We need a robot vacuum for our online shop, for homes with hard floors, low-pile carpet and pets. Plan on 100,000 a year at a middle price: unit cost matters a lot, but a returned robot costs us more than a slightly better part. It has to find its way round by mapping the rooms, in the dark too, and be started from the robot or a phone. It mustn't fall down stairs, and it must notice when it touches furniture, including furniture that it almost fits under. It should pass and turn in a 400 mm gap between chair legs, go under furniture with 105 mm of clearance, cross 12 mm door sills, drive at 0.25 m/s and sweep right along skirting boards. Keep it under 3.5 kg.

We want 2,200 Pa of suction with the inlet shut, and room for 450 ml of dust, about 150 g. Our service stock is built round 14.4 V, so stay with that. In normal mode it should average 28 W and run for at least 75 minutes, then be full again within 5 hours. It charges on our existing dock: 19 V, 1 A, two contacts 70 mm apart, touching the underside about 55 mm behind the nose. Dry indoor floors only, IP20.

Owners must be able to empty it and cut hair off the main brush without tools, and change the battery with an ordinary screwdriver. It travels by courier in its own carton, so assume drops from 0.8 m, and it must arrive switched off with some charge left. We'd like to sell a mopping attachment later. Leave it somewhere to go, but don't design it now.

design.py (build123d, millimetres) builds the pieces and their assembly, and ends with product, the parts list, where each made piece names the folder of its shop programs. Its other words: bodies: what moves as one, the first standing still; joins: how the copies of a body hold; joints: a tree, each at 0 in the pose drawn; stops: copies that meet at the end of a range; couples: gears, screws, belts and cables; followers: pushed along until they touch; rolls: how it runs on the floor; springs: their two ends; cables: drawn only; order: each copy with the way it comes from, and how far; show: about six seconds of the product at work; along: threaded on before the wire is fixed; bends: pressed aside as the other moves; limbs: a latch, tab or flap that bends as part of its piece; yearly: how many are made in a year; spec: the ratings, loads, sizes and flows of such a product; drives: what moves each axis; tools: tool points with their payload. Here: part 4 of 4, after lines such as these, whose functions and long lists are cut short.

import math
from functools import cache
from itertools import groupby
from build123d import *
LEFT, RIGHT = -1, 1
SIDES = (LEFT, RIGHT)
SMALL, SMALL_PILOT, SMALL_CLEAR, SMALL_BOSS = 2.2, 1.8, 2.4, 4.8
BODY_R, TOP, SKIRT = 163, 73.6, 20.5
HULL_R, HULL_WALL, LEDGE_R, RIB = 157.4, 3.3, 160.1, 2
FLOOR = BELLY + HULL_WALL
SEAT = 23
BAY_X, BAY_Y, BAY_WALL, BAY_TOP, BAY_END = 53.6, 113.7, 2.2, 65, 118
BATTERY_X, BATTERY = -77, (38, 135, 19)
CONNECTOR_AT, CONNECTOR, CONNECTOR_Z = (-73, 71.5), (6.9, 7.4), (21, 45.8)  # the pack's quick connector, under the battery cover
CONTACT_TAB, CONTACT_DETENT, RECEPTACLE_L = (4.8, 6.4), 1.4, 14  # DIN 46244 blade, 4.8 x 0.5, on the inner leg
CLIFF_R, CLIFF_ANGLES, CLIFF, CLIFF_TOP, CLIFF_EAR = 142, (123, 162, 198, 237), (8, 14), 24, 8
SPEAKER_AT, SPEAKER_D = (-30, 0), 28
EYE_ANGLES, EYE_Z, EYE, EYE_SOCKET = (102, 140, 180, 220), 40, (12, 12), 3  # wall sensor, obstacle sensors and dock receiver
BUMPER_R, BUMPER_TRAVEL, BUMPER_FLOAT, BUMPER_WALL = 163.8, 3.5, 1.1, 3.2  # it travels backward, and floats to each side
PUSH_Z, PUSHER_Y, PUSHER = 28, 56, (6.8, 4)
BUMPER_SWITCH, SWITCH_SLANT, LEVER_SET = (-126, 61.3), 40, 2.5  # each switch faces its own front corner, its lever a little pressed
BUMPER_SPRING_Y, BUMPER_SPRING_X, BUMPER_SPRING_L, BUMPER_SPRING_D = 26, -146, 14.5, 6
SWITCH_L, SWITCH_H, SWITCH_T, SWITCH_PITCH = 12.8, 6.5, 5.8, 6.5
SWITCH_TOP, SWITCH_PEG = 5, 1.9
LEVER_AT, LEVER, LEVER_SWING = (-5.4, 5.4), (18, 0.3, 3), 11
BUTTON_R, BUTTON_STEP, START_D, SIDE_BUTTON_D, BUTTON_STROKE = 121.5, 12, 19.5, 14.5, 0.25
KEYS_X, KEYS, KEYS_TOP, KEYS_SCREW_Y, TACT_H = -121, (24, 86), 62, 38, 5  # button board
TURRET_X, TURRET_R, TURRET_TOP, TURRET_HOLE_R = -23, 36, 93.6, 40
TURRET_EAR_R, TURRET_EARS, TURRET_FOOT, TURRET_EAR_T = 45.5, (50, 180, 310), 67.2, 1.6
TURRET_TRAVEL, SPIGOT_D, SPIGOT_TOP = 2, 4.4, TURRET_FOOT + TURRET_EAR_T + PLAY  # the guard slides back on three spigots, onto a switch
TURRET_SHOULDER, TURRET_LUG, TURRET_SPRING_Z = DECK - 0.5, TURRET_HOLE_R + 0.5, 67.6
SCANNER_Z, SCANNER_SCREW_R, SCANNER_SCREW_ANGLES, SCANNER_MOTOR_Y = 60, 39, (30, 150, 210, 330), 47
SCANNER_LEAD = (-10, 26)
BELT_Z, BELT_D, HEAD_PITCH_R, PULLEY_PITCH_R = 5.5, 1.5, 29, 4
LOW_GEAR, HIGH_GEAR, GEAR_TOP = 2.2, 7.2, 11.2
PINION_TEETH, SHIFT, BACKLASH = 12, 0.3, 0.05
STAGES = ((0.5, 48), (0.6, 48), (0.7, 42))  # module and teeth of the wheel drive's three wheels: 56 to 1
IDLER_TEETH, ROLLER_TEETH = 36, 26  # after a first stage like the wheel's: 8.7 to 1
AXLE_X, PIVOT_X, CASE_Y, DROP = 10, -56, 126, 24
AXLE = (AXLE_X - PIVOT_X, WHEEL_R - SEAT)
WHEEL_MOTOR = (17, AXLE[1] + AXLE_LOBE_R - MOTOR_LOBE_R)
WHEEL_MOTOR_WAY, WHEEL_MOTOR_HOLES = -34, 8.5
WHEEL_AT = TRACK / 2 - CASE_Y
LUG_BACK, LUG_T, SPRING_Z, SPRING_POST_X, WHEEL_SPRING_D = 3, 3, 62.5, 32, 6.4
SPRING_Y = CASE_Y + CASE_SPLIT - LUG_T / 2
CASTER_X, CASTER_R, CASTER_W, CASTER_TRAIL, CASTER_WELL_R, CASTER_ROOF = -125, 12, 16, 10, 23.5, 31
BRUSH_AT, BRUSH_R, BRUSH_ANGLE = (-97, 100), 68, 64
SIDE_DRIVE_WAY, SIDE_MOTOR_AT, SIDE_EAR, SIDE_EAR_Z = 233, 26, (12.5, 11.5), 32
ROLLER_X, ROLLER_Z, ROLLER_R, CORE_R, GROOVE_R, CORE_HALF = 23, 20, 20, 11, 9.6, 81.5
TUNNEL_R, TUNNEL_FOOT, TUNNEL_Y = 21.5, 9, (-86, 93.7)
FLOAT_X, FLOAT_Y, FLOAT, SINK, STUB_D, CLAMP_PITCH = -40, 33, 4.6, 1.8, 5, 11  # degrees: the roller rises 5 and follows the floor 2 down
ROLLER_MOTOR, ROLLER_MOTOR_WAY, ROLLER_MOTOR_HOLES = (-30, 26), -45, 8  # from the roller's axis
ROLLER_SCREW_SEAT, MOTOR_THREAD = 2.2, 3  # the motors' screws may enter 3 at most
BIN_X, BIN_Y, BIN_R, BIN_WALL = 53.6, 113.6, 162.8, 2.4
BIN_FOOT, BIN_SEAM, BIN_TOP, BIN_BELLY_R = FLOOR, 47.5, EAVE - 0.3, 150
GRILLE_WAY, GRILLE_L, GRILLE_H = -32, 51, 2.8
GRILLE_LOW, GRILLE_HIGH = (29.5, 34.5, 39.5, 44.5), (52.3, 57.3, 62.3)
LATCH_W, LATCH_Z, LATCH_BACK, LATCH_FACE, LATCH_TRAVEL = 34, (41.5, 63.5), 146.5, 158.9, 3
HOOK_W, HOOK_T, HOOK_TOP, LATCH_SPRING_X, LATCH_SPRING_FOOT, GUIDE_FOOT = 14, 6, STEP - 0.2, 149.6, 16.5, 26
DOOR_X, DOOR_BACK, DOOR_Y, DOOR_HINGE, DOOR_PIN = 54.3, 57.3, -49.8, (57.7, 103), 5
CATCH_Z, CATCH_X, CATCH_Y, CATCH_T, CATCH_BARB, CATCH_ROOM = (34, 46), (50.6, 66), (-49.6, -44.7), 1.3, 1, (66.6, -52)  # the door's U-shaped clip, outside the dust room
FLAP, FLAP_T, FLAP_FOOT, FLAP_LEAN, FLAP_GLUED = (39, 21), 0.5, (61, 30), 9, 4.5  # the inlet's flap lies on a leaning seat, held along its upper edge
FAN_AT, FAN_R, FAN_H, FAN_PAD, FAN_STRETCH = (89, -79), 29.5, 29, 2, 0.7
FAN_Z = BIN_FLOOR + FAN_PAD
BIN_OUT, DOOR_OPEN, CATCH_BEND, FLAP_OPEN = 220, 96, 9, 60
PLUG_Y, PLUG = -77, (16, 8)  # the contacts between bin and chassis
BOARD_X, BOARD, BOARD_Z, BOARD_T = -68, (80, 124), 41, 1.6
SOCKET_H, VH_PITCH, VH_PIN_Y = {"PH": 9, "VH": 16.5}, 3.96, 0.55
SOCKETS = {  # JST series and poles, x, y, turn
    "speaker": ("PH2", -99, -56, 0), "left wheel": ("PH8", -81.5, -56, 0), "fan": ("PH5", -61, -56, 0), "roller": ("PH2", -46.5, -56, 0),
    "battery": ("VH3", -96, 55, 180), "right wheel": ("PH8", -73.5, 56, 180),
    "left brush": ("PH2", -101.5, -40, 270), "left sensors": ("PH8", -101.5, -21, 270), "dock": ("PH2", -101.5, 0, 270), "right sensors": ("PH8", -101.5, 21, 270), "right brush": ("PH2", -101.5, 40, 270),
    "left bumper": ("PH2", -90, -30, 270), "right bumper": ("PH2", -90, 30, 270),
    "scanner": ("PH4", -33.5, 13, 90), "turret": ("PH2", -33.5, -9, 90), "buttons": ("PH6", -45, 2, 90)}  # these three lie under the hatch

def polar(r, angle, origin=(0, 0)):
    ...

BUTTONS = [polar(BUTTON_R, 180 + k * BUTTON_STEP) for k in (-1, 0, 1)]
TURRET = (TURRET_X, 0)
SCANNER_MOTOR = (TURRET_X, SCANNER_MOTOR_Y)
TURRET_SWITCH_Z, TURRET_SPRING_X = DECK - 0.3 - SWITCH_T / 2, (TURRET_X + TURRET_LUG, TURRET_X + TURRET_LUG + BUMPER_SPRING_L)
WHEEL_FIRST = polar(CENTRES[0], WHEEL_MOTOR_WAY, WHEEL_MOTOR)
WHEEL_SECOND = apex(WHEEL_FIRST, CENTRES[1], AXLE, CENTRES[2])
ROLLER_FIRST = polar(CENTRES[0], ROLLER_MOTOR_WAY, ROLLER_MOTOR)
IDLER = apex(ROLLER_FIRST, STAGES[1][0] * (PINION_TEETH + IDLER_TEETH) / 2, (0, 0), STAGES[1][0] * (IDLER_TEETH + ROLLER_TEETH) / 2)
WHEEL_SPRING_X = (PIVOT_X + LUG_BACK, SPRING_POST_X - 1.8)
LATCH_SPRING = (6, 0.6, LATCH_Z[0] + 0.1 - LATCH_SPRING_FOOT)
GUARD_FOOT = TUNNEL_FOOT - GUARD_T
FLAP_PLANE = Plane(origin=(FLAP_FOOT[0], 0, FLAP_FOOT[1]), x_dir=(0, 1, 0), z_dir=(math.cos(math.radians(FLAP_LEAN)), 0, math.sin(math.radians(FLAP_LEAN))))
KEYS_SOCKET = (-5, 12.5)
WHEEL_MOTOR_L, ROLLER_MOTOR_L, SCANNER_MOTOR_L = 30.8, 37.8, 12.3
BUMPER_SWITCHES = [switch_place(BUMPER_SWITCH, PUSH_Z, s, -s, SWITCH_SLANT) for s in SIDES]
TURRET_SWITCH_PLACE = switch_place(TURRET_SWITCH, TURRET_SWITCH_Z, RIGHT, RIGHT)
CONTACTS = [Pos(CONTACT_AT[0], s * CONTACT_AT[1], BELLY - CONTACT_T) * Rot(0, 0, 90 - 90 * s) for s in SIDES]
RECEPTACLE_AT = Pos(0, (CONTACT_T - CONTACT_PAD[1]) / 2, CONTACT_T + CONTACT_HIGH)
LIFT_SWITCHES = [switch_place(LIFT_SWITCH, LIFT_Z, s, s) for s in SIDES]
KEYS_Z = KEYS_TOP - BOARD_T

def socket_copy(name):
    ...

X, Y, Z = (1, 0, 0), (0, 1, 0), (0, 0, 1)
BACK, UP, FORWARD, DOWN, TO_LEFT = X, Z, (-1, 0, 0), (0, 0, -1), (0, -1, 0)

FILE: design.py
HANDS = (("left", LEFT, 1), ("right", RIGHT, 2))
WHITE, BLACK, SMOKED = "#f4f4f2 plastic", "#1c1c1e plastic", "#2c2c30 plastic"


def made(material, finish, *names, **more):
    return {name: {"folder": name.lower().replace(" ", "_"), "material": material, "finish": finish, **more} for name in names}


def bought(unit, material, parts, **more):
    return {name: {"bought": unit, "material": material, "finish": finish, "grams": grams, **more} for name, (finish, grams) in parts.items()}


def motor_threads(d, pitch, holes):
    return [{"male": False, "d": d, "pitch": pitch, "from": [s * holes, 0, 0], "to": [s * holes, 0, -MOTOR_THREAD]} for s in SIDES]


def copies(name, first, last=None):
    return [f"{name}-{k}" for k in range(first, (last or first) + 1)]


def put(names, way=None, travel=30, **more):
    step = {"put": [names] if isinstance(names, str) else names, **more}
    return {**step, "from": way, "travel": travel} if way else step


def hinge(name, on, at, axis, **more):
    return {"name": name, "type": "hinge", "on": on, "moves": name, "at": at, "axis": axis, **more}


def slide(name, on, at, axis, travel, **more):
    return {"name": name, "type": "slide", "on": on, "moves": name, "at": at, "axis": axis, "range": travel, **more}


def lever_hinge(name, place, pressed=0):
    return hinge(name, "frame", tuple((place * Pos(*LEVER_AT)).position), tuple(-Plane(place).z_dir), range=[-pressed, LEVER_SWING + 0.5 - pressed])


def geared(follows, drive, ratio, follower, driver):
    return {"follows": follows, "drive": drive, "ratio": ratio, "between": [follower, driver]}


def arm_point(side, at=(0, 0), level=0):
    return PIVOT_X + at[0], side * (CASE_Y + level), SEAT + at[1]


def case_point(at, level=0):
    return ROLLER_X + at[0], TUNNEL_Y[0] - level, ROLLER_Z + at[1]


def wheel_module(hand, side, k):
    """Bodies, joins, joints, gearing and steps of assembly of one wheel module."""
    name = hand.capitalize()
    case, cover, housing = f"{name} gear case-1", f"{name} gear cover-1", f"{name} wheel housing-1"
    inner, outer, pins, pivots = (copies(piece, 2 * k - 1, 2 * k) for piece in ("Wheel bearing inner ring", "Wheel bearing outer ring", "Gear pin", "Pivot pin"))
    motor_screws, cover_screws = copies("Wheel motor screw", 2 * k - 1, 2 * k), copies("Long screw", 3 * k - 2, 3 * k)
    motor, rotor, pinion, first, second, output, axle, hub, tyre = (f"{piece}-{k}" for piece in (
        "Wheel motor", "Wheel motor rotor", "Wheel pinion", "First gear", "Second gear", "Output gear", "Wheel axle", "Wheel hub", "Tyre"))
    switch, lever, clip = f"Microswitch-{k + 2}", f"Microswitch lever-{k + 2}", f"Retaining clip-{k}"
    arm, out, inward = f"{hand} arm", (0, side, 0), (0, -side, 0)
    return {
        "bodies": {arm: [case, cover, motor, *pivots, *outer, *pins, *motor_screws, *cover_screws], f"{hand} wheel": [axle, hub, tyre, output, clip, *inner],
                   f"{hand} second gear": [second], f"{hand} first gear": [first], f"{hand} rotor": [rotor, pinion], f"{hand} lift switch": [lever]},
        "joins": [[pinion, rotor, "press"], [output, axle, "press"], [hub, axle, "press"], [tyre, hub, "overmould"], [clip, axle, "snap"], *[[part, case, "press"] for part in (*outer, *pivots)]],
        "joints": [hinge(arm, "frame", arm_point(side), Y, range=[0, DROP], lifted=True), hinge(f"{hand} wheel", arm, arm_point(side, AXLE, WHEEL_AT), TO_LEFT),
                   hinge(f"{hand} second gear", arm, arm_point(side, WHEEL_SECOND, HIGH_GEAR), TO_LEFT), hinge(f"{hand} first gear", arm, arm_point(side, WHEEL_FIRST, HIGH_GEAR), TO_LEFT),
                   hinge(f"{hand} rotor", arm, arm_point(side, WHEEL_MOTOR), TO_LEFT), lever_hinge(f"{hand} lift switch", LIFT_SWITCHES[k - 1])],
        "stops": [{"joint": arm, "at": at, "between": [case, housing]} for at in (0, DROP)],
        "couples": [geared(f"{hand} second gear", f"{hand} wheel", -STAGES[2][1] / PINION_TEETH, second, output),
                    geared(f"{hand} first gear", f"{hand} second gear", -STAGES[1][1] / PINION_TEETH, first, second),
                    geared(f"{hand} rotor", f"{hand} first gear", -STAGES[0][1] / PINION_TEETH, pinion, first)],
        "followers": [{"joint": f"{hand} lift switch", "between": [lever, case], "toward": -1}],
        "springs": [{"copy": f"Wheel spring-{k}", "from": [arm, (WHEEL_SPRING_X[0], side * SPRING_Y, SPRING_Z)], "to": ["frame", (WHEEL_SPRING_X[1], side * SPRING_Y, SPRING_Z)]}],
        "drives": [{"joint": f"{hand} wheel", "by": [motor, rotor], "rated": 0.14, "peak": 0.6, "speed": 530}],
        "order": [
            {"group": f"{hand} wheel", "steps": [put(hub), put(tyre, inward), put(axle, inward)]},  # the tyre is moulded onto the hub, not pushed on
            {"group": arm, "steps": [put(case), put(pivots[0], inward, 15), put(pivots[1], out, 15), put([inner[0], outer[0]], inward, 10), put([inner[1], outer[1]], out, 20), put(f"@{hand} wheel", inward, 35),
                                     put([motor, rotor], inward, 35), put(motor_screws, out, 15), put(pinion, out, 15), put(pins, out, 15), put(output, out, 15),
                                     put(clip, path=[(-8, 0, 0), (0, side * 15, 0)]), put(first, out, 15), put(second, out, 15), put(cover, out, 15), put(cover_screws, out, 15)]},
            put(f"@{arm}", UP, 75), put(housing, UP, 50), put(copies("Big screw", 3 * k + 4, 3 * k + 6), DOWN), put(f"Wheel spring-{k}", UP, 15), put([switch, lever], UP, 15)]}


MODULES = [wheel_module(*hand) for hand in HANDS]


def of_modules(key):
    return [item for module in MODULES for item in module[key]]


def wire(d, colour, start, leaves, way, end, arrives, aside=0):
    """One wire from start through the points of way to end; a point with a body's name before it moves with that body."""
    stations = [p if isinstance(p[0], str) else ("frame", p) for p in (start, *way, end)]
    points = [Vector(p) for _, p in stations]
    ways = [Vector(leaves), *[(b - a).normalized() + (c - b).normalized() for a, b, c in zip(points, points[1:], points[2:])], Vector(arrives)]
    through, beside = [], (points[-1] - points[0]).cross(Vector(UP))
    for (body, _), point, heading in zip(stations, points, ways):
        heading = heading.normalized()
        beside = (beside - heading * beside.dot(heading)).normalized()
        through.append([body, tuple(point + beside * aside), tuple(heading)])
    return {"d": d, "finish": f"{colour} plastic", "through": through}


def cable(d, colour, *route):
    """A coloured wire or bundle with its black return beside it."""
    return [wire(d, colour, *route, aside=-d / 2), wire(d, "black", *route, aside=d / 2)]


def plug(name, along=0):
    """The top of a plug on the main board."""
    kind, x, y, turn = SOCKETS[name]
    return *polar(along, turn % 180, (x, y)), BOARD_Z + BOARD_T + SOCKET_H[kind[:2]]


def lead(d, colour, start, leaves, way, name, along=0):
    return cable(d, colour, start, leaves, way, plug(name, along), DOWN)


def eye_plug(angle):
    return *polar(HULL_R - HULL_WALL - 1.85, angle), EYE_Z + EYE[1] + EYE_SOCKET


def terminals(place):
    """Where a lead leaves a microswitch, and which way."""
    return tuple((place * Pos(0, SWITCH_TOP - SWITCH_H - 3.5)).position), tuple(-Plane(place).y_dir)


def side_leads(hand, s, k):
    """The leads that the two sides have alike."""
    wheel, sensors, wheel_x = f"{hand} wheel", f"{hand} sensors", SOCKETS[f"{hand} wheel"][1]
    encoder = arm_point(s, polar(8.6, WHEEL_MOTOR_WAY + 180, WHEEL_MOTOR), -WHEEL_MOTOR_L - 5)
    brush_motor = polar(SIDE_MOTOR_AT, SIDE_DRIVE_WAY, BRUSH_AT)
    side_cliff, front_cliff = (polar(CLIFF_R, a) for a in CLIFF_ANGLES[:2])
    receptacle_top = tuple((CONTACTS[k - 1] * RECEPTACLE_AT * Pos(0, 0, RECEPTACLE_L)).position)
    side = lambda *points: [(x, s * y, z) for x, y, z in points]
    return [
        *lead(1.6, "red", (f"{hand} arm", encoder), (0, -s, 0), side((-50, 80, 44), (-61, 75, 51), (wheel_x + 4, 72, 59), (wheel_x + 4, 63, 62)), wheel, 4),
        *lead(1, "blue", *terminals(LIFT_SWITCHES[k - 1]), side((-26, 109, 59), (-33, 101, 61), (-62, 98, 62), (-81, 96, 62), (wheel_x - 7, 78, 62), (wheel_x - 5, 62, 59)), wheel, -5),
        *lead(1.2, "red", (brush_motor[0] + 6, s * brush_motor[1], 54), UP, side((-106.5, 73, 61), (-105, 49, 61)), f"{hand} brush"),
        *lead(1, "yellow", (side_cliff[0], s * side_cliff[1], CLIFF_TOP + 3), UP, side((-80, 114, 45), (-88, 88, 62), (-86, 60, 66), (-97, 35, 62)), sensors, 6 * s),
        *lead(1, "yellow", (front_cliff[0], s * front_cliff[1], CLIFF_TOP + 3), UP, side((-131, 39, 39), (-117, 28, 50), (-108, 23, 57)), sensors, 0),
        *lead(1, "orange", *side(eye_plug(EYE_ANGLES[1])), UP, side((-110, 94, 62), (-94, 80, 64), (-85, 52, 64), (-95, 28, 60)), sensors, 4 * s),
        *lead(1, "green", *terminals(BUMPER_SWITCHES[k - 1]), side((-121.5, 53, 33), (-122, 43, 43), (-113, 35, 53), (-98, 31, 59)), f"{hand} bumper"),
        wire(1.4, "red" if s == LEFT else "black", receptacle_top, UP, side((-113, 23, 41), (-112, 9, 51), (-107, 2, 57)), plug("dock", s), DOWN)]


ROLLER_TABS = [case_point(polar(9, a, ROLLER_MOTOR), -ROLLER_MOTOR_L - 5) for a in (180, 0)]
KEYS_PLUG = (KEYS_X + KEYS_SOCKET[0], KEYS_SOCKET[1], KEYS_Z - SOCKET_H["PH"])

product = {
    "name": "Robot vacuum with laser scanner",
    "yearly": 100000,
    "pieces": {
        **made("ABS", WHITE, "Upper shell", "Top plate", "Turret guard", "Start button", "Side button", "Bumper", "Bumper strip"),
        **made("ABS", "#8a8a8c plastic", "Rim ring"),
        **made("PC-ABS V0", "#4a4a4d plastic", "Chassis", "Battery cover"),
        **made("ABS", BLACK, "Left wheel housing", "Right wheel housing", "Left gear case", "Right gear case", "Left gear cover", "Right gear cover", "Wheel hub",
               "Roller housing", "Roller core", "Drive cap", "Idle cap", "Roller guard", "Brush hub"),
        **made("PA6-GF30", BLACK, "Roller gear case"),  # it carries the roller's motor, whose can reaches 110 C
        **made("ABS", "#e8640f plastic", "Bin latch"),
        **made("PC", "#141416 plastic", "Sensor window"),
        **made("PC", SMOKED, "Bin base", "Bin top", "Bin door"),
        **made("acetal (POM)", "white plastic", "First gear", "Output gear", "Roller gear"),
        **made("PA6", "#e6dcc0 plastic", "Wheel pinion", "Roller pinion", "Second gear", "Idler gear"),
        **made("acetal (POM)", BLACK, "Caster fork", "Pivot clamp", "Bearing block"),
        **made("PA6", BLACK, "Caster roller", "Roller gear cover"),
        **made("TPE", "#2a2a2c rubber", "Tyre", "Duct seal", "Filter cover", "Brush arms"),
        **made("TPE", "#e8640f rubber", "Roller blade"),
        **made("rubber EPDM", "#262628 rubber", "Rubber strip", "Fan mount", "Guard lip", "Inlet flap"),
        **made("foam", "dark grey foam", "Battery pad", "Fan gasket", "Filter gasket", "Door gasket"),
        **made("spring steel", "steel", "Wheel spring", "Bumper spring", "Latch spring"),
        **made("cold-heading steel C10C", "zinc steel", "Wheel axle", "Caster stem"),
        **made("brass C260", "nickel", "Charging contact"),
        **made("FR4", "green", "Main board", "Button board"),
        **bought("brushed DC motor 370, 12 V, 6000 rpm, with D-cut shaft and Hall encoder", "steel", {"Wheel motor": ("zinc steel", 52)}, threads=motor_threads(2, 0.4, WHEEL_MOTOR_HOLES)),
        **bought("brushed DC motor 370, 12 V, 6000 rpm, with D-cut shaft and Hall encoder", "steel", {"Wheel motor rotor": ("dark grey", 2)}),
        **bought("brushed DC motor RS-385, 12 V, 9500 rpm, 10 W, with D-cut shaft", "steel", {"Roller motor": ("zinc steel", 75)}, threads=motor_threads(2.5, 0.45, ROLLER_MOTOR_HOLES)),
        **bought("brushed DC motor RS-385, 12 V, 9500 rpm, 10 W, with D-cut shaft", "steel", {"Roller motor rotor": ("steel", 1)}),
        **bought("side brush gear motor 12 V 2 W, 50:1, 150 rpm", "ABS", {"Side gear motor": (BLACK, 48), "Side output shaft": ("white plastic", 2)}),
        **bought("brushless suction motor with its blower, 14.4 V 20 W, 2200 Pa at 22000 rpm with the inlet shut, with driver, PWM input and speed output", "PBT-GF30", {"Fan housing": (BLACK, 85), "Fan impeller": ("grey plastic", 30)}),
        **bought("360 degree laser distance scanner 5 V 2 W, with motor", "PC", {"Scanner base": (BLACK, 95), "Scanner head": ("#0c0c0d plastic", 68)}),
        **bought("360 degree laser distance scanner 5 V 2 W, with motor", "acetal (POM)", {"Scanner pulley": ("#e8640f plastic", 1)}),
        **bought("round drive belt 1.5 mm, endless, 200 long", "polyurethane", {"Scanner belt": ("#e8640f rubber", 0.5)}, flexible=True),
        **bought("lithium-ion battery pack 4S1P 18650, 14.4 V 3000 mAh, with protection board and thermistor", "PVC", {"Battery": ("#1f56c4 plastic", 205)}),
        **bought("Micro-Fit 3.0 connector pair, 4 poles, 8.5 A with 18 AWG, latching, panel mount", "PA6", {"Battery connector": (BLACK, 1.2), "Battery plug": (BLACK, 0.8)}),
        **bought("blade receptacle 4.8 x 0.5, crimped on its lead", "brass C260", {"Contact receptacle": ("tin", 0.4)}),
        **bought("washer-head tapping screw ST2.2 x 6.5", "steel", {"Turret screw": ("zinc steel", 0.4)}, threads=[{"male": True, "d": SMALL, "pitch": -0.8, "from": [0, 0, 0], "to": [0, 0, -6.5]}]),
        **bought("snap-action microswitch, D2F size, hinge lever 18 mm, 0.25 N, 1 A 125 V", "pbt", {"Microswitch": ("black plastic", 0.5)}),
        **bought("snap-action microswitch, D2F size, hinge lever 18 mm, 0.25 N, 1 A 125 V", "stainless steel 304", {"Microswitch lever": ("steel", 0.15)}),
        **bought("tactile switch 6 x 6 x 5, surface mount, 1.6 N", "pa6", {"Tact switch": ("black plastic", 0.25), "Tact plunger": ("grey plastic", 0.03)}),
        **bought("infrared cliff sensor module 3.3 V, with socket", "PC", {"Cliff sensor": (BLACK, 2)}),
        **bought("infrared obstacle and dock beacon sensor module 3.3 V, with socket", "PC", {"Obstacle sensor": (BLACK, 2)}),
        **bought("voice loudspeaker, 28 across, 8 ohm 0.5 W", "steel", {"Loudspeaker": ("zinc steel", 5.5)}),
        **bought("5-pole leaf spring contact block, 3 A", "PBT-GF30", {"Bay contacts": (BLACK, 2)}),
        **bought("5-pole contact pad block, 3 A", "PBT-GF30", {"Bin contacts": (BLACK, 2)}),
        **bought("pleated HEPA filter cassette 79 x 47 x 16.5, E11, with grip fin", "paper", {"HEPA filter": ("white", 18)}),
        **bought("washable foam prefilter 76 x 44", "foam", {"Prefilter": ("dark grey foam", 1)}),
        **bought("nylon bristle tuft", "PA6", {"Bristle tuft": ("#77777a plastic", 0.4)}),
        **bought("nylon bristle strip", "PA6", {"Bristle row": (BLACK, 3)}),
        **{f"Socket PH{n}": {"bought": f"JST PH connector, {n} poles, 2 A, header with keyed plug", "material": "PA6", "finish": "#efe9d8 plastic", "grams": 0.15 * n} for n in (2, 4, 5, 6, 8)},
        **bought("JST VH connector, 3 poles, 10 A, header with locking plug", "PA6", {"Socket VH3": ("#efe9d8 plastic", 1.6)}),
        **{f"{name} bearing {ring} ring": {"bought": f"BEARING {size}"} for name, size in (("Wheel", 686), ("Drive", 6800), ("Idle", 623)) for ring in ("inner", "outer")},
        **{name: {"bought": size} for name, size in (  # the motors' screws come with a patch of thread locker
            ("Big screw", "TAPPING 2.9x9.5"), ("Long screw", "TAPPING 2.2x9.5"), ("Small screw", "TAPPING 2.2x6.5"), ("Wheel motor screw", "ISO7045 M2x4"), ("Roller motor screw", "ISO7045 M2.5x5"),
            ("Gear pin", "ISO2338 2x12"), ("Pivot pin", "ISO2338 3x10"), ("Caster pin", "ISO2338 3x24"), ("Idle pin", "ISO2338 3x14"), ("Retaining clip", "DIN6799 3.2"))},
    },
    "bodies": {
        "frame": ["Chassis-1"],
        **MODULES[0]["bodies"], **MODULES[1]["bodies"],
        "caster": ["Caster fork-1", "Caster stem-1", "Retaining clip-3", "Caster pin-1"],
        "caster roller": ["Caster roller-1"],
        **{f"{hand} brush": [f"Side output shaft-{k}", f"Brush hub-{k}", f"Brush arms-{k}", f"Small screw-{24 + k}", *copies("Bristle tuft", 2 * k - 1, 2 * k)] for hand, _, k in HANDS},
        "roller housing": ["Roller housing-1", "Duct seal-1", "Roller gear case-1", "Roller gear cover-1", "Roller motor-1", *copies("Roller motor screw", 1, 2), *copies("Gear pin", 5, 6),
                           "Drive bearing outer ring-1", "Idle bearing outer ring-1", "Bearing block-1", "Roller guard-1", "Guard lip-1", *copies("Long screw", 7, 9), *copies("Small screw", 1, 2)],
        "roller": ["Roller core-1", *copies("Roller blade", 1, 2), *copies("Bristle row", 1, 2), "Drive cap-1", "Idle cap-1", "Idle pin-1", "Idle bearing inner ring-1", "Roller gear-1", "Drive bearing inner ring-1"],
        "roller idler": ["Idler gear-1"],
        "roller first gear": ["First gear-3"],
        "roller rotor": ["Roller motor rotor-1", "Roller pinion-1"],
        "scanner": ["Scanner head-1"],
        "scanner motor": ["Scanner pulley-1"],
        "bumper": ["Bumper-1", "Sensor window-1", "Rubber strip-1", "Bumper strip-1", *copies("Bumper spring", 1, 2), *copies("Long screw", 10, 15)],
        "turret guard": ["Turret guard-1"],
        "turret switch": ["Microswitch lever-5"],
        **{f"{hand} bumper switch": [f"Microswitch lever-{k}"] for hand, _, k in HANDS},
        "Wi-Fi button": ["Side button-1", "Tact plunger-1"],
        "start button": ["Start button-1", "Tact plunger-2"],
        "dock button": ["Side button-2", "Tact plunger-3"],
        "bin": ["Bin base-1", "Bin top-1", "Filter cover-1", "HEPA filter-1", "Filter gasket-1", "Prefilter-1", "Fan housing-1", *copies("Fan mount", 1, 2), "Fan gasket-1", "Bin contacts-1", "Latch spring-1"],
        "latch": ["Bin latch-1"],
        "bin door": ["Bin door-1", "Door gasket-1", "Inlet flap-1"],
        "fan": ["Fan impeller-1"],
    },
    "joins": [
        *of_modules("joins"),
        ["Top plate-1", "Upper shell-1", "snap"], ["Sensor window-1", "Bumper-1", "glue"], ["Rubber strip-1", "Bumper-1", "glue"],
        ["Battery pad-1", "Chassis-1", "glue"], ["Loudspeaker-1", "Chassis-1", "glue"], ["Guard lip-1", "Roller guard-1", "glue"],
        *[[name, "Chassis-1", "snap"] for name in ("Battery connector-1", *copies("Charging contact", 1, 2))],
        ["Battery plug-1", "Battery connector-1", "press"], *[[f"Contact receptacle-{k}", f"Charging contact-{k}", "press"] for k in (1, 2)], *[[name, "Bumper-1", "press"] for name in copies("Bumper spring", 1, 2)],
        ["Bin top-1", "Bin base-1", "weld"], ["Inlet flap-1", "Bin door-1", "glue"],
        ["Door gasket-1", "Bin door-1", "glue"], ["Filter gasket-1", "HEPA filter-1", "glue"], ["Prefilter-1", "HEPA filter-1", "press"],
        *[[socket_copy(name), "Main board-1", "solder"] for name in SOCKETS],
        *[[name, "Button board-1", "solder"] for name in ("Socket PH6-2", *copies("Tact switch", 1, 3))],
        ["Caster stem-1", "Caster fork-1", "press"], ["Caster pin-1", "Caster fork-1", "snap"], ["Retaining clip-3", "Caster stem-1", "snap"],
        *[[f"Brush arms-{k}", f"Brush hub-{k}", "overmould"] for k in (1, 2)],
        *[[f"Brush arms-{(k + 1) // 2}", f"Bristle tuft-{k}", "overmould"] for k in (1, 2, 3, 4)],
        ["Roller pinion-1", "Roller motor rotor-1", "press"], ["Drive bearing inner ring-1", "Roller gear-1", "press"], ["Drive bearing outer ring-1", "Roller gear case-1", "press"],
        ["Idle bearing outer ring-1", "Bearing block-1", "press"], ["Idle pin-1", "Idle cap-1", "press"], ["Idle bearing inner ring-1", "Idle pin-1", "press"],
        ["Drive cap-1", "Roller core-1", "weld"], ["Idle cap-1", "Roller core-1", "weld"],
        *[[name, "Roller core-1", "overmould"] for name in copies("Roller blade", 1, 2)], *[[name, "Roller core-1", "glue"] for name in copies("Bristle row", 1, 2)],
        ["Duct seal-1", "Roller housing-1", "press"], ["Roller guard-1", "Roller housing-1", "snap"], ["Filter cover-1", "Bin top-1", "press"], ["Fan gasket-1", "Fan housing-1", "press"],
        *[[name, "Fan housing-1", "press"] for name in copies("Fan mount", 1, 2)],
    ],
    "joints": [
        *of_modules("joints"),
        hinge("caster", "frame", (CASTER_X, 0, CASTER_ROOF), UP),
        hinge("caster roller", "caster", (CASTER_X + CASTER_TRAIL, 0, CASTER_R), TO_LEFT),
        *[hinge(f"{hand} brush", "frame", (BRUSH_AT[0], s * BRUSH_AT[1], SEAT), (0, 0, s)) for hand, s, _ in HANDS],
        hinge("roller housing", "frame", (FLOAT_X, 0, ROLLER_Z), TO_LEFT, range=[-SINK, FLOAT], holds_by="load", lifted=True),  # its weight lays it on the floor, which it follows up and down
        hinge("roller", "roller housing", case_point((0, 0)), TO_LEFT),
        hinge("roller idler", "roller housing", case_point(IDLER, HIGH_GEAR), TO_LEFT),
        hinge("roller first gear", "roller housing", case_point(ROLLER_FIRST, HIGH_GEAR), TO_LEFT),
        hinge("roller rotor", "roller housing", case_point(ROLLER_MOTOR), TO_LEFT),
        hinge("scanner", "frame", (*TURRET, SCANNER_Z + BELT_Z), UP),
        hinge("scanner motor", "frame", (*SCANNER_MOTOR, SCANNER_Z), UP),
        slide("bumper", "frame", (-BUMPER_R, 0, PUSH_Z), BACK, [0, BUMPER_TRAVEL]),  # struck on one side it also floats across and rocks, so that this side's switch trips first
        slide("turret guard", "frame", (*TURRET, TURRET_FOOT), BACK, [0, TURRET_TRAVEL]),
        lever_hinge("turret switch", TURRET_SWITCH_PLACE),
        *[lever_hinge(f"{hand} bumper switch", BUMPER_SWITCHES[k - 1], LEVER_SET) for hand, _, k in HANDS],
        *[slide(name, "frame", (*at, TOP), DOWN, [0, BUTTON_STROKE]) for name, at in zip(("Wi-Fi button", "start button", "dock button"), BUTTONS)],
        slide("bin", "frame", (BIN_X, 0, BIN_FOOT), BACK, [0, BIN_OUT], comes_out=True, after={"latch": LATCH_TRAVEL}),
        slide("latch", "bin", (LATCH_FACE, 0, BIN_SEAM), DOWN, [0, LATCH_TRAVEL]),
        hinge("bin door", "bin", (*DOOR_HINGE, BIN_SEAM), DOWN, range=[0, DOOR_OPEN], after={"latch": LATCH_TRAVEL, "bin": BIN_OUT, "door catch": CATCH_BEND}, holds_by=["door catch", "Bin base-1"]),
        hinge("fan", "bin", (*FAN_AT, FAN_Z + 8), DOWN),
    ],
    "limbs": [
        {"name": "door catch", "of": "Bin door-1", "box": [[CATCH_X[0] - 1, DOOR_Y - 2, CATCH_Z[0] - 1], [CATCH_X[1] - 1.6, CATCH_Y[0] + CATCH_T + 0.4, CATCH_Z[1] + 1]],
         "at": [CATCH_X[1] - 1.6, CATCH_Y[0] + CATCH_T / 2, CATCH_Z[0]], "axis": DOWN, "range": [0, CATCH_BEND]},
        {"name": "inlet flap", "of": "Inlet flap-1", "box": [[-FLAP[0], -FLAP[1], -1], [FLAP[0], FLAP[1] / 2 - FLAP_GLUED, 2]], "at": tuple(FLAP_PLANE.from_local_coords((0, FLAP[1] - FLAP_GLUED, FLAP_T))), "axis": TO_LEFT, "range": [0, FLAP_OPEN]},
    ],
    "bends": [["Duct seal-1", "Bin door-1"]],
    "stops": [
        *of_modules("stops"),
        {"joint": "roller housing", "at": -SINK, "between": ["Roller housing-1", "Chassis-1"]}, {"joint": "roller housing", "at": FLOAT, "between": ["Roller housing-1", "Upper shell-1"]},
        *[{"joint": "bumper", "at": at, "between": ["Bumper strip-1", "Chassis-1"]} for at in (0, BUMPER_TRAVEL)],
        *[{"joint": "turret guard", "at": at, "between": ["Turret guard-1", "Upper shell-1"]} for at in (0, TURRET_TRAVEL)],
        {"joint": "latch", "at": 0, "between": ["Bin latch-1", "Bin top-1"]}, {"joint": "latch", "at": LATCH_TRAVEL, "between": ["Bin latch-1", "Bin base-1"]},
        {"joint": "bin", "at": 0, "between": ["Bin contacts-1", "Bay contacts-1"]},  # it goes 0.4 further against their springs, to the bay's wall, so that the latch always catches
        *[{"joint": "bin door", "at": at, "between": ["Bin door-1", "Bin base-1"]} for at in (0, DOOR_OPEN)],
    ],
    "couples": [
        *of_modules("couples"),
        geared("roller idler", "roller", -ROLLER_TEETH / IDLER_TEETH, "Idler gear-1", "Roller gear-1"),
        geared("roller first gear", "roller idler", -IDLER_TEETH / PINION_TEETH, "First gear-3", "Idler gear-1"),
        geared("roller rotor", "roller first gear", -STAGES[0][1] / PINION_TEETH, "Roller pinion-1", "First gear-3"),
        {"follows": "scanner motor", "drive": "scanner", "between": ["Scanner pulley-1", "Scanner head-1"], "belt": "Scanner belt-1"},
    ],
    "followers": [*of_modules("followers"), *[{"joint": f"{hand} bumper switch", "between": [f"Microswitch lever-{k}", "Bumper-1"], "toward": -1} for hand, _, k in HANDS],
                  {"joint": "turret switch", "between": ["Microswitch lever-5", "Turret guard-1"], "toward": -1}],
    "springs": [
        *of_modules("springs"),
        *[{"copy": f"Bumper spring-{k}", "from": ["frame", (BUMPER_SPRING_X, s * BUMPER_SPRING_Y, PUSH_Z)], "to": ["bumper", (BUMPER_SPRING_X - BUMPER_SPRING_L, s * BUMPER_SPRING_Y, PUSH_Z)]} for _, s, k in HANDS],
        {"copy": "Latch spring-1", "from": ["bin", (LATCH_SPRING_X, 0, LATCH_SPRING_FOOT)], "to": ["latch", (LATCH_SPRING_X, 0, LATCH_SPRING_FOOT + LATCH_SPRING[2])]},
        {"copy": "Bumper spring-3", "from": ["turret guard", (TURRET_SPRING_X[0], 0, TURRET_SPRING_Z)], "to": ["frame", (TURRET_SPRING_X[1], 0, TURRET_SPRING_Z)]},
    ],
    "drives": [
        *of_modules("drives"),
        *[{"joint": f"{hand} brush", "by": [f"Side gear motor-{k}", f"Side output shaft-{k}"], "rated": 0.04, "peak": 0.15, "speed": 900} for hand, _, k in HANDS],
        {"joint": "roller", "by": ["Roller motor-1", "Roller motor rotor-1"], "rated": 0.055, "peak": 0.13, "speed": 6000},
        {"joint": "scanner", "by": ["Scanner base-1", "Scanner pulley-1"], "rated": 0.004, "peak": 0.015, "speed": 1800},
        {"joint": "fan", "by": ["Fan housing-1", "Fan impeller-1"], "rated": 0.008, "peak": 0.02, "speed": 132000},
    ],
    "tools": [{"on": "Bin base-1", "at": [100, 35, 35], "payload_kg": 0.15}],  # a full load of dust
    "rolls": {"along": FORWARD, "wheels": [["left wheel", "Tyre-1"], ["right wheel", "Tyre-2"], ["caster roller", "Caster roller-1"]]},

    # Rails: 14.4 V from the pack through its 8.5 A connector, the 10 A plug "battery", a 7 A fuse and the power latch, 6.4 A with all drives at their limits; 5 V at 1.2 A from a step-down converter; 3.3 V at 0.6 A from a regulator.
    # The start button turns the latch on, and the processor holds it; off, the pack feeds nothing but its charger's dividers.
    # 19 V from the dock's contacts (plug "dock"): a BQ24650 charges the pack ahead of the latch, by itself, at 0.85 A to 16.8 V, and watches its thermistor.
    # Wheel motors (held to 0.85 A, which spares the gears): a DRV8871 bridge each; their encoders and lift switches go to the processor, all by the plugs "left wheel" and "right wheel".
    # Roller motor (held to 2 A) and side brush motors (held to 0.4 A, behind a resettable fuse each): a low-side MOSFET, a flyback diode and a shunt each, by the plugs "roller", "left brush" and "right brush".
    # Fan (1.4 A): its own driver, by the plug "fan" and the bin's contacts: PWM, speed signal, and 14.4 V from a switch that only closes through the bin's fifth contact, behind a 2 A resettable fuse.
    # Scanner (motor 0.3 A, by a low-side MOSFET): 5 V and a serial link to the Linux module that maps and talks Wi-Fi, by the plug "scanner".
    # Cliff and obstacle sensors, bumper switches and turret switch: processor inputs, by the plugs "left sensors", "right sensors", "left bumper", "right bumper" and "turret". Loudspeaker: an amplifier, by the plug "speaker".
    # There are no brakes and no emergency stop: the start button (plug "buttons") or a lift switch makes the processor turn all drivers off, and a long press drops the latch.
    "cables": [
        *[item for hand in HANDS for item in side_leads(*hand)],
        *cable(1.8, "red", (-62, BATTERY[1] / 2, 29), Y, [(-63.5, 74, 29), (-69, 76.8, 26), (-79, 76.6, 23), (-85, 73.5, 20), (-82, 71.5, 16), (-76, 71.5, 15.8)], (*CONNECTOR_AT, CONNECTOR_Z[0]), UP),
        *lead(1.8, "red", (*CONNECTOR_AT, CONNECTOR_Z[1]), UP, [(-76, 70, 56), (-85, 64, 64), (-93, 57.5, 65)], "battery"),
        wire(1.3, "red", ("roller housing", ROLLER_TABS[0]), Y, [(-21, -39, 47), (-31, -46, 50), (-39, -53, 56), (-44, -56, 58)], plug("roller", 1), DOWN),
        wire(1.3, "black", ("roller housing", ROLLER_TABS[1]), Y, [(-6, -39, 44), (-14, -40, 43), (-29, -47, 47), (-38, -58, 54), (-44, -59, 59)], plug("roller", -1), DOWN),
        *lead(1.5, "red", (BAY_X - 7, PLUG_Y, BIN_SEAM + PLUG[1] / 2), FORWARD, [(30, -77, 57), (8, -76, 65.5), (-25, -73, 65.5), (-52, -64, 63)], "fan"),
        *cable(1.5, "red", ("bin", (BIN_X + 3.5, PLUG_Y, BIN_SEAM + PLUG[1] / 2)), BACK, [("bin", (65, -79, 53))], ("bin", (FAN_AT[0] - 17, FAN_AT[1] - 9, FAN_Z + FAN_H)), DOWN),
        *lead(1.4, "orange", (TURRET_X + SCANNER_LEAD[0], SCANNER_LEAD[1], SCANNER_Z - 4), DOWN,  # its loop lets the scanner lie beside the hatch while it is plugged in
              [(-28, 26.5, 48), (-20, 26, 42), (-14, 18, 34), (-12, 4, 33), (-14, -3, 42), (-20, 4, 52), (-27, 11, 57)], "scanner"),
        *lead(1.4, "grey", KEYS_PLUG, DOWN, [(-120, 12, 45), (-112, 9, 50), (-104, 7.5, 57), (-88, 8, 56), (-74, 16, 50), (-61, 16, 49), (-53, 9, 51.5), (-48, 4, 56)], "buttons"),
        *lead(1, "green", *terminals(TURRET_SWITCH_PLACE), [(36, -20, 65), (35, -15, 60.5), (27, -11, 58.8), (8, -10, 58.7), (-14, -9, 58.7), (-27, -9, 58)], "turret"),
        *lead(1, "red", (SPEAKER_AT[0], SPEAKER_AT[1] - 9, FLOOR + 4.1), UP, [(-28, -16, 28), (-28, -28, 34), (-44, -68, 33), (-72, -80, 42), (-93, -70, 55), (-98, -62, 58)], "speaker"),
        *lead(1, "orange", eye_plug(EYE_ANGLES[2]), UP, [(-146, -2, 60), (-136, -5, 55), (-117, -12, 53), (-108, -15, 57)], "left sensors", 6),
        *lead(1, "orange", eye_plug(EYE_ANGLES[0]), UP, [(-38, 146, 61), (-60, 140, 59), (-73, 122, 58), (-86, 92, 58), (-84, 55, 62), (-93, 22, 62)], "right sensors", -4),
    ],
    "order": [
        put("Chassis-1"),
        put(copies("Charging contact", 1, 2), DOWN, 15), put(copies("Contact receptacle", 1, 2), UP, 55),
        put(copies("Cliff sensor", 1, 4), UP, 60), put(copies("Small screw", 3, 6), UP, 60),
        put("Loudspeaker-1", UP, 60), put("Battery connector-1", UP, 50),
        *[put([f"Microswitch-{k}", f"Microswitch lever-{k}"], UP, 50) for k in (1, 2)],
        {"group": "caster", "steps": [put("Caster fork-1"), put("Caster stem-1", DOWN)]},
        put("@caster", DOWN, 50), put("Retaining clip-3", path=[(-8, 0, 0), (0, 0, 40)]),
        {"group": "caster roller", "steps": [put("Caster roller-1"), put("Caster pin-1", Y)]}, put("@caster roller", DOWN),
        *[put([f"Side gear motor-{k}", f"Side output shaft-{k}"], UP, 65) for k in (1, 2)], put(copies("Small screw", 7, 10), UP, 45),
        {"group": "roller unit", "steps": [
            put("Roller gear case-1"), put(["Drive bearing inner ring-1", "Drive bearing outer ring-1"], TO_LEFT, 15), put(["Roller motor-1", "Roller motor rotor-1"], Y, 20),
            put(copies("Roller motor screw", 1, 2), TO_LEFT, 15), put("Roller pinion-1", TO_LEFT, 15), put("Roller housing-1", path=[(0, 6, 0), (40, 0, -30)]), put(copies("Small screw", 1, 2), TO_LEFT, 15),
            put(copies("Gear pin", 5, 6), TO_LEFT, 15), put("First gear-3", TO_LEFT, 15), put("Roller gear-1", TO_LEFT, 15), put("Idler gear-1", TO_LEFT, 15),
            put("Roller gear cover-1", TO_LEFT, 15), put(copies("Long screw", 7, 9), TO_LEFT, 15), put("Duct seal-1", BACK, 10)]},
        put("@roller unit", UP, 65), put(copies("Pivot clamp", 1, 2), UP, 50), put(copies("Small screw", 11, 14), UP, 55),
        *of_modules("order"),
        {"group": "main board", "steps": [put("Main board-1"), put([socket_copy(name) for name in SOCKETS], UP, 10)]},
        put("@main board", UP), put(copies("Small screw", 15, 18), UP, 35),
        put(copies("Obstacle sensor", 1, 4), UP), put("Bay contacts-1", UP),
        {"group": "blower", "steps": [put(["Fan housing-1", "Fan impeller-1"]), put("Fan mount-1", DOWN, 10), put("Fan mount-2", UP, 10), put("Fan gasket-1", BACK, 10)]},
        {"group": "door", "steps": [put("Bin door-1"), put("Door gasket-1", BACK, 25), put("Inlet flap-1", BACK, 15)]},
        {"group": "filter", "steps": [put("HEPA filter-1"), put("Filter gasket-1", TO_LEFT, 10), put("Prefilter-1", path=[(0, 3, 0), (0, 0, -50)])]},
        {"group": "bin", "steps": [
            put("Bin base-1"), put("@blower", UP, 45), put("Latch spring-1", UP, 40), put("Bin latch-1", UP), put("@door", UP, 50), put("Bin contacts-1", UP, 15),
            put("Bin top-1", UP), put("@filter", UP, 60), put("Filter cover-1", UP, 15)]},
        put("@bin", BACK, 120),
        {"group": "button board", "steps": [put("Button board-1"), *[put([f"Tact switch-{k}", f"Tact plunger-{k}"], UP, 10) for k in (1, 2, 3)], put("Socket PH6-2", DOWN, 10)]},
        {"group": "shell", "steps": [put("Upper shell-1"), put("@button board", DOWN, 50), put(copies("Small screw", 19, 20), DOWN, 50)]},
        put("@shell", UP, 55), put(copies("Big screw", 1, 6), DOWN, 70),
        put(["Microswitch-5", "Microswitch lever-5"], UP),  # its lead, the buttons' and the scanner's are plugged in through the hatch, before the scanner covers it
        put(["Scanner base-1", "Scanner head-1", "Scanner pulley-1"], UP), put("Scanner belt-1", in_place="wound"), put(copies("Small screw", 21, 24), UP, 40),  # the scanner comes with its belt stretched on
        put("Turret guard-1", UP), put(copies("Turret screw", 1, 3), UP, 35), put("Bumper spring-3", UP),
        put(["Start button-1", *copies("Side button", 1, 2)], UP), put("Rim ring-1", UP), put("Top plate-1", UP),
        {"group": "bumper", "steps": [put("Bumper-1"), put("Sensor window-1", FORWARD, 160), put("Rubber strip-1", FORWARD, 160), put(copies("Bumper spring", 1, 2), BACK, 20)]},
        put("@bumper", FORWARD, 190), put("Bumper strip-1", DOWN), put(copies("Long screw", 10, 15), DOWN),
        put("Battery pad-1", DOWN, 35), put("Battery plug-1", DOWN), put("Battery-1", DOWN, 35), put("Battery cover-1", DOWN, 15), put(copies("Big screw", 13, 14), DOWN),
        {"group": "idle end", "steps": [put("Bearing block-1"), put(["Idle bearing inner ring-1", "Idle bearing outer ring-1"], TO_LEFT, 10)]},
        {"group": "roller", "steps": [  # the blades are moulded onto the core, not pushed in
            put("Roller core-1"), *[put(name, (math.cos(math.radians(a)), 0, math.sin(math.radians(a))), 20) for name, a in zip(("Roller blade-1", "Bristle row-1", "Roller blade-2", "Bristle row-2"), range(45, 360, 90))],
            put("Drive cap-1", TO_LEFT, 15), put("Idle cap-1", Y, 15), put("Idle pin-1", Y, 15), put("@idle end", Y, 15)]},
        put("@roller", path=[(0, 5.6, 0), (0, 0, -45)]),
        {"group": "guard", "steps": [put("Roller guard-1"), put("Guard lip-1", DOWN, 10)]}, put("@guard", DOWN),
        *[step for hand, s, k in HANDS for step in (  # the arms are moulded round the hub and their tufts
            {"group": f"{hand} brush", "steps": [put(f"Brush hub-{k}"), put(f"Brush arms-{k}", UP, 15), *[put(f"Bristle tuft-{2 * k - 1 + n}", (*polar(1, s * BRUSH_ANGLE + 180 * n), 0), 12) for n in (0, 1)]]},
            put(f"@{hand} brush", DOWN, 20), put(f"Small screw-{24 + k}", DOWN, 15))],
    ],
    "show": [
        {"move": {"start button": BUTTON_STROKE}, "seconds": 0.2},
        {"move": {"start button": 0, "scanner": 360, "fan": 720, "inlet flap": FLAP_OPEN}, "seconds": 0.5},
        {"move": {"roll": 260, "left brush": 720, "right brush": 720, "roller": 1440, "scanner": 1440, "fan": 3600}, "seconds": 2, "steady": True},
        {"move": {"bumper": BUMPER_TRAVEL, "turret guard": TURRET_TRAVEL, "roller housing": FLOAT}, "seconds": 0.3},
        {"move": {"roll": 120, "caster": 180, "bumper": 0, "turret guard": 0, "roller housing": 0, "left brush": 1080, "right brush": 1080, "roller": 2160, "scanner": 2160, "fan": 5400}, "seconds": 1},
        {"move": {"left arm": DROP, "right arm": DROP, "roller housing": -SINK, "inlet flap": 0}, "seconds": 0.4},
        {"move": {"left arm": 0, "right arm": 0, "roller housing": 0, "caster": 0}, "seconds": 0.4},
        {"move": {"latch": LATCH_TRAVEL}, "seconds": 0.2},
        {"move": {"bin": 90}, "seconds": 0.7},
        {"move": {"bin": 0}, "seconds": 0.6},
        {"move": {"latch": 0}, "seconds": 0.2},
    ],
    "spec": {"grams": 3000, "size": [331, 328, TURRET_TOP], "volts": 14.4, "watts": 28, "ip": 20,
             "flows": [{"of": "air", "bar": 0.022, "in": [ROLLER_X + 14, 10, GUARD_FOOT + 4], "out": [*polar(BIN_R - 10, GRILLE_WAY), GRILLE_LOW[1]], "open": {"inlet flap": FLAP_OPEN}, "bore": 12}]},
}
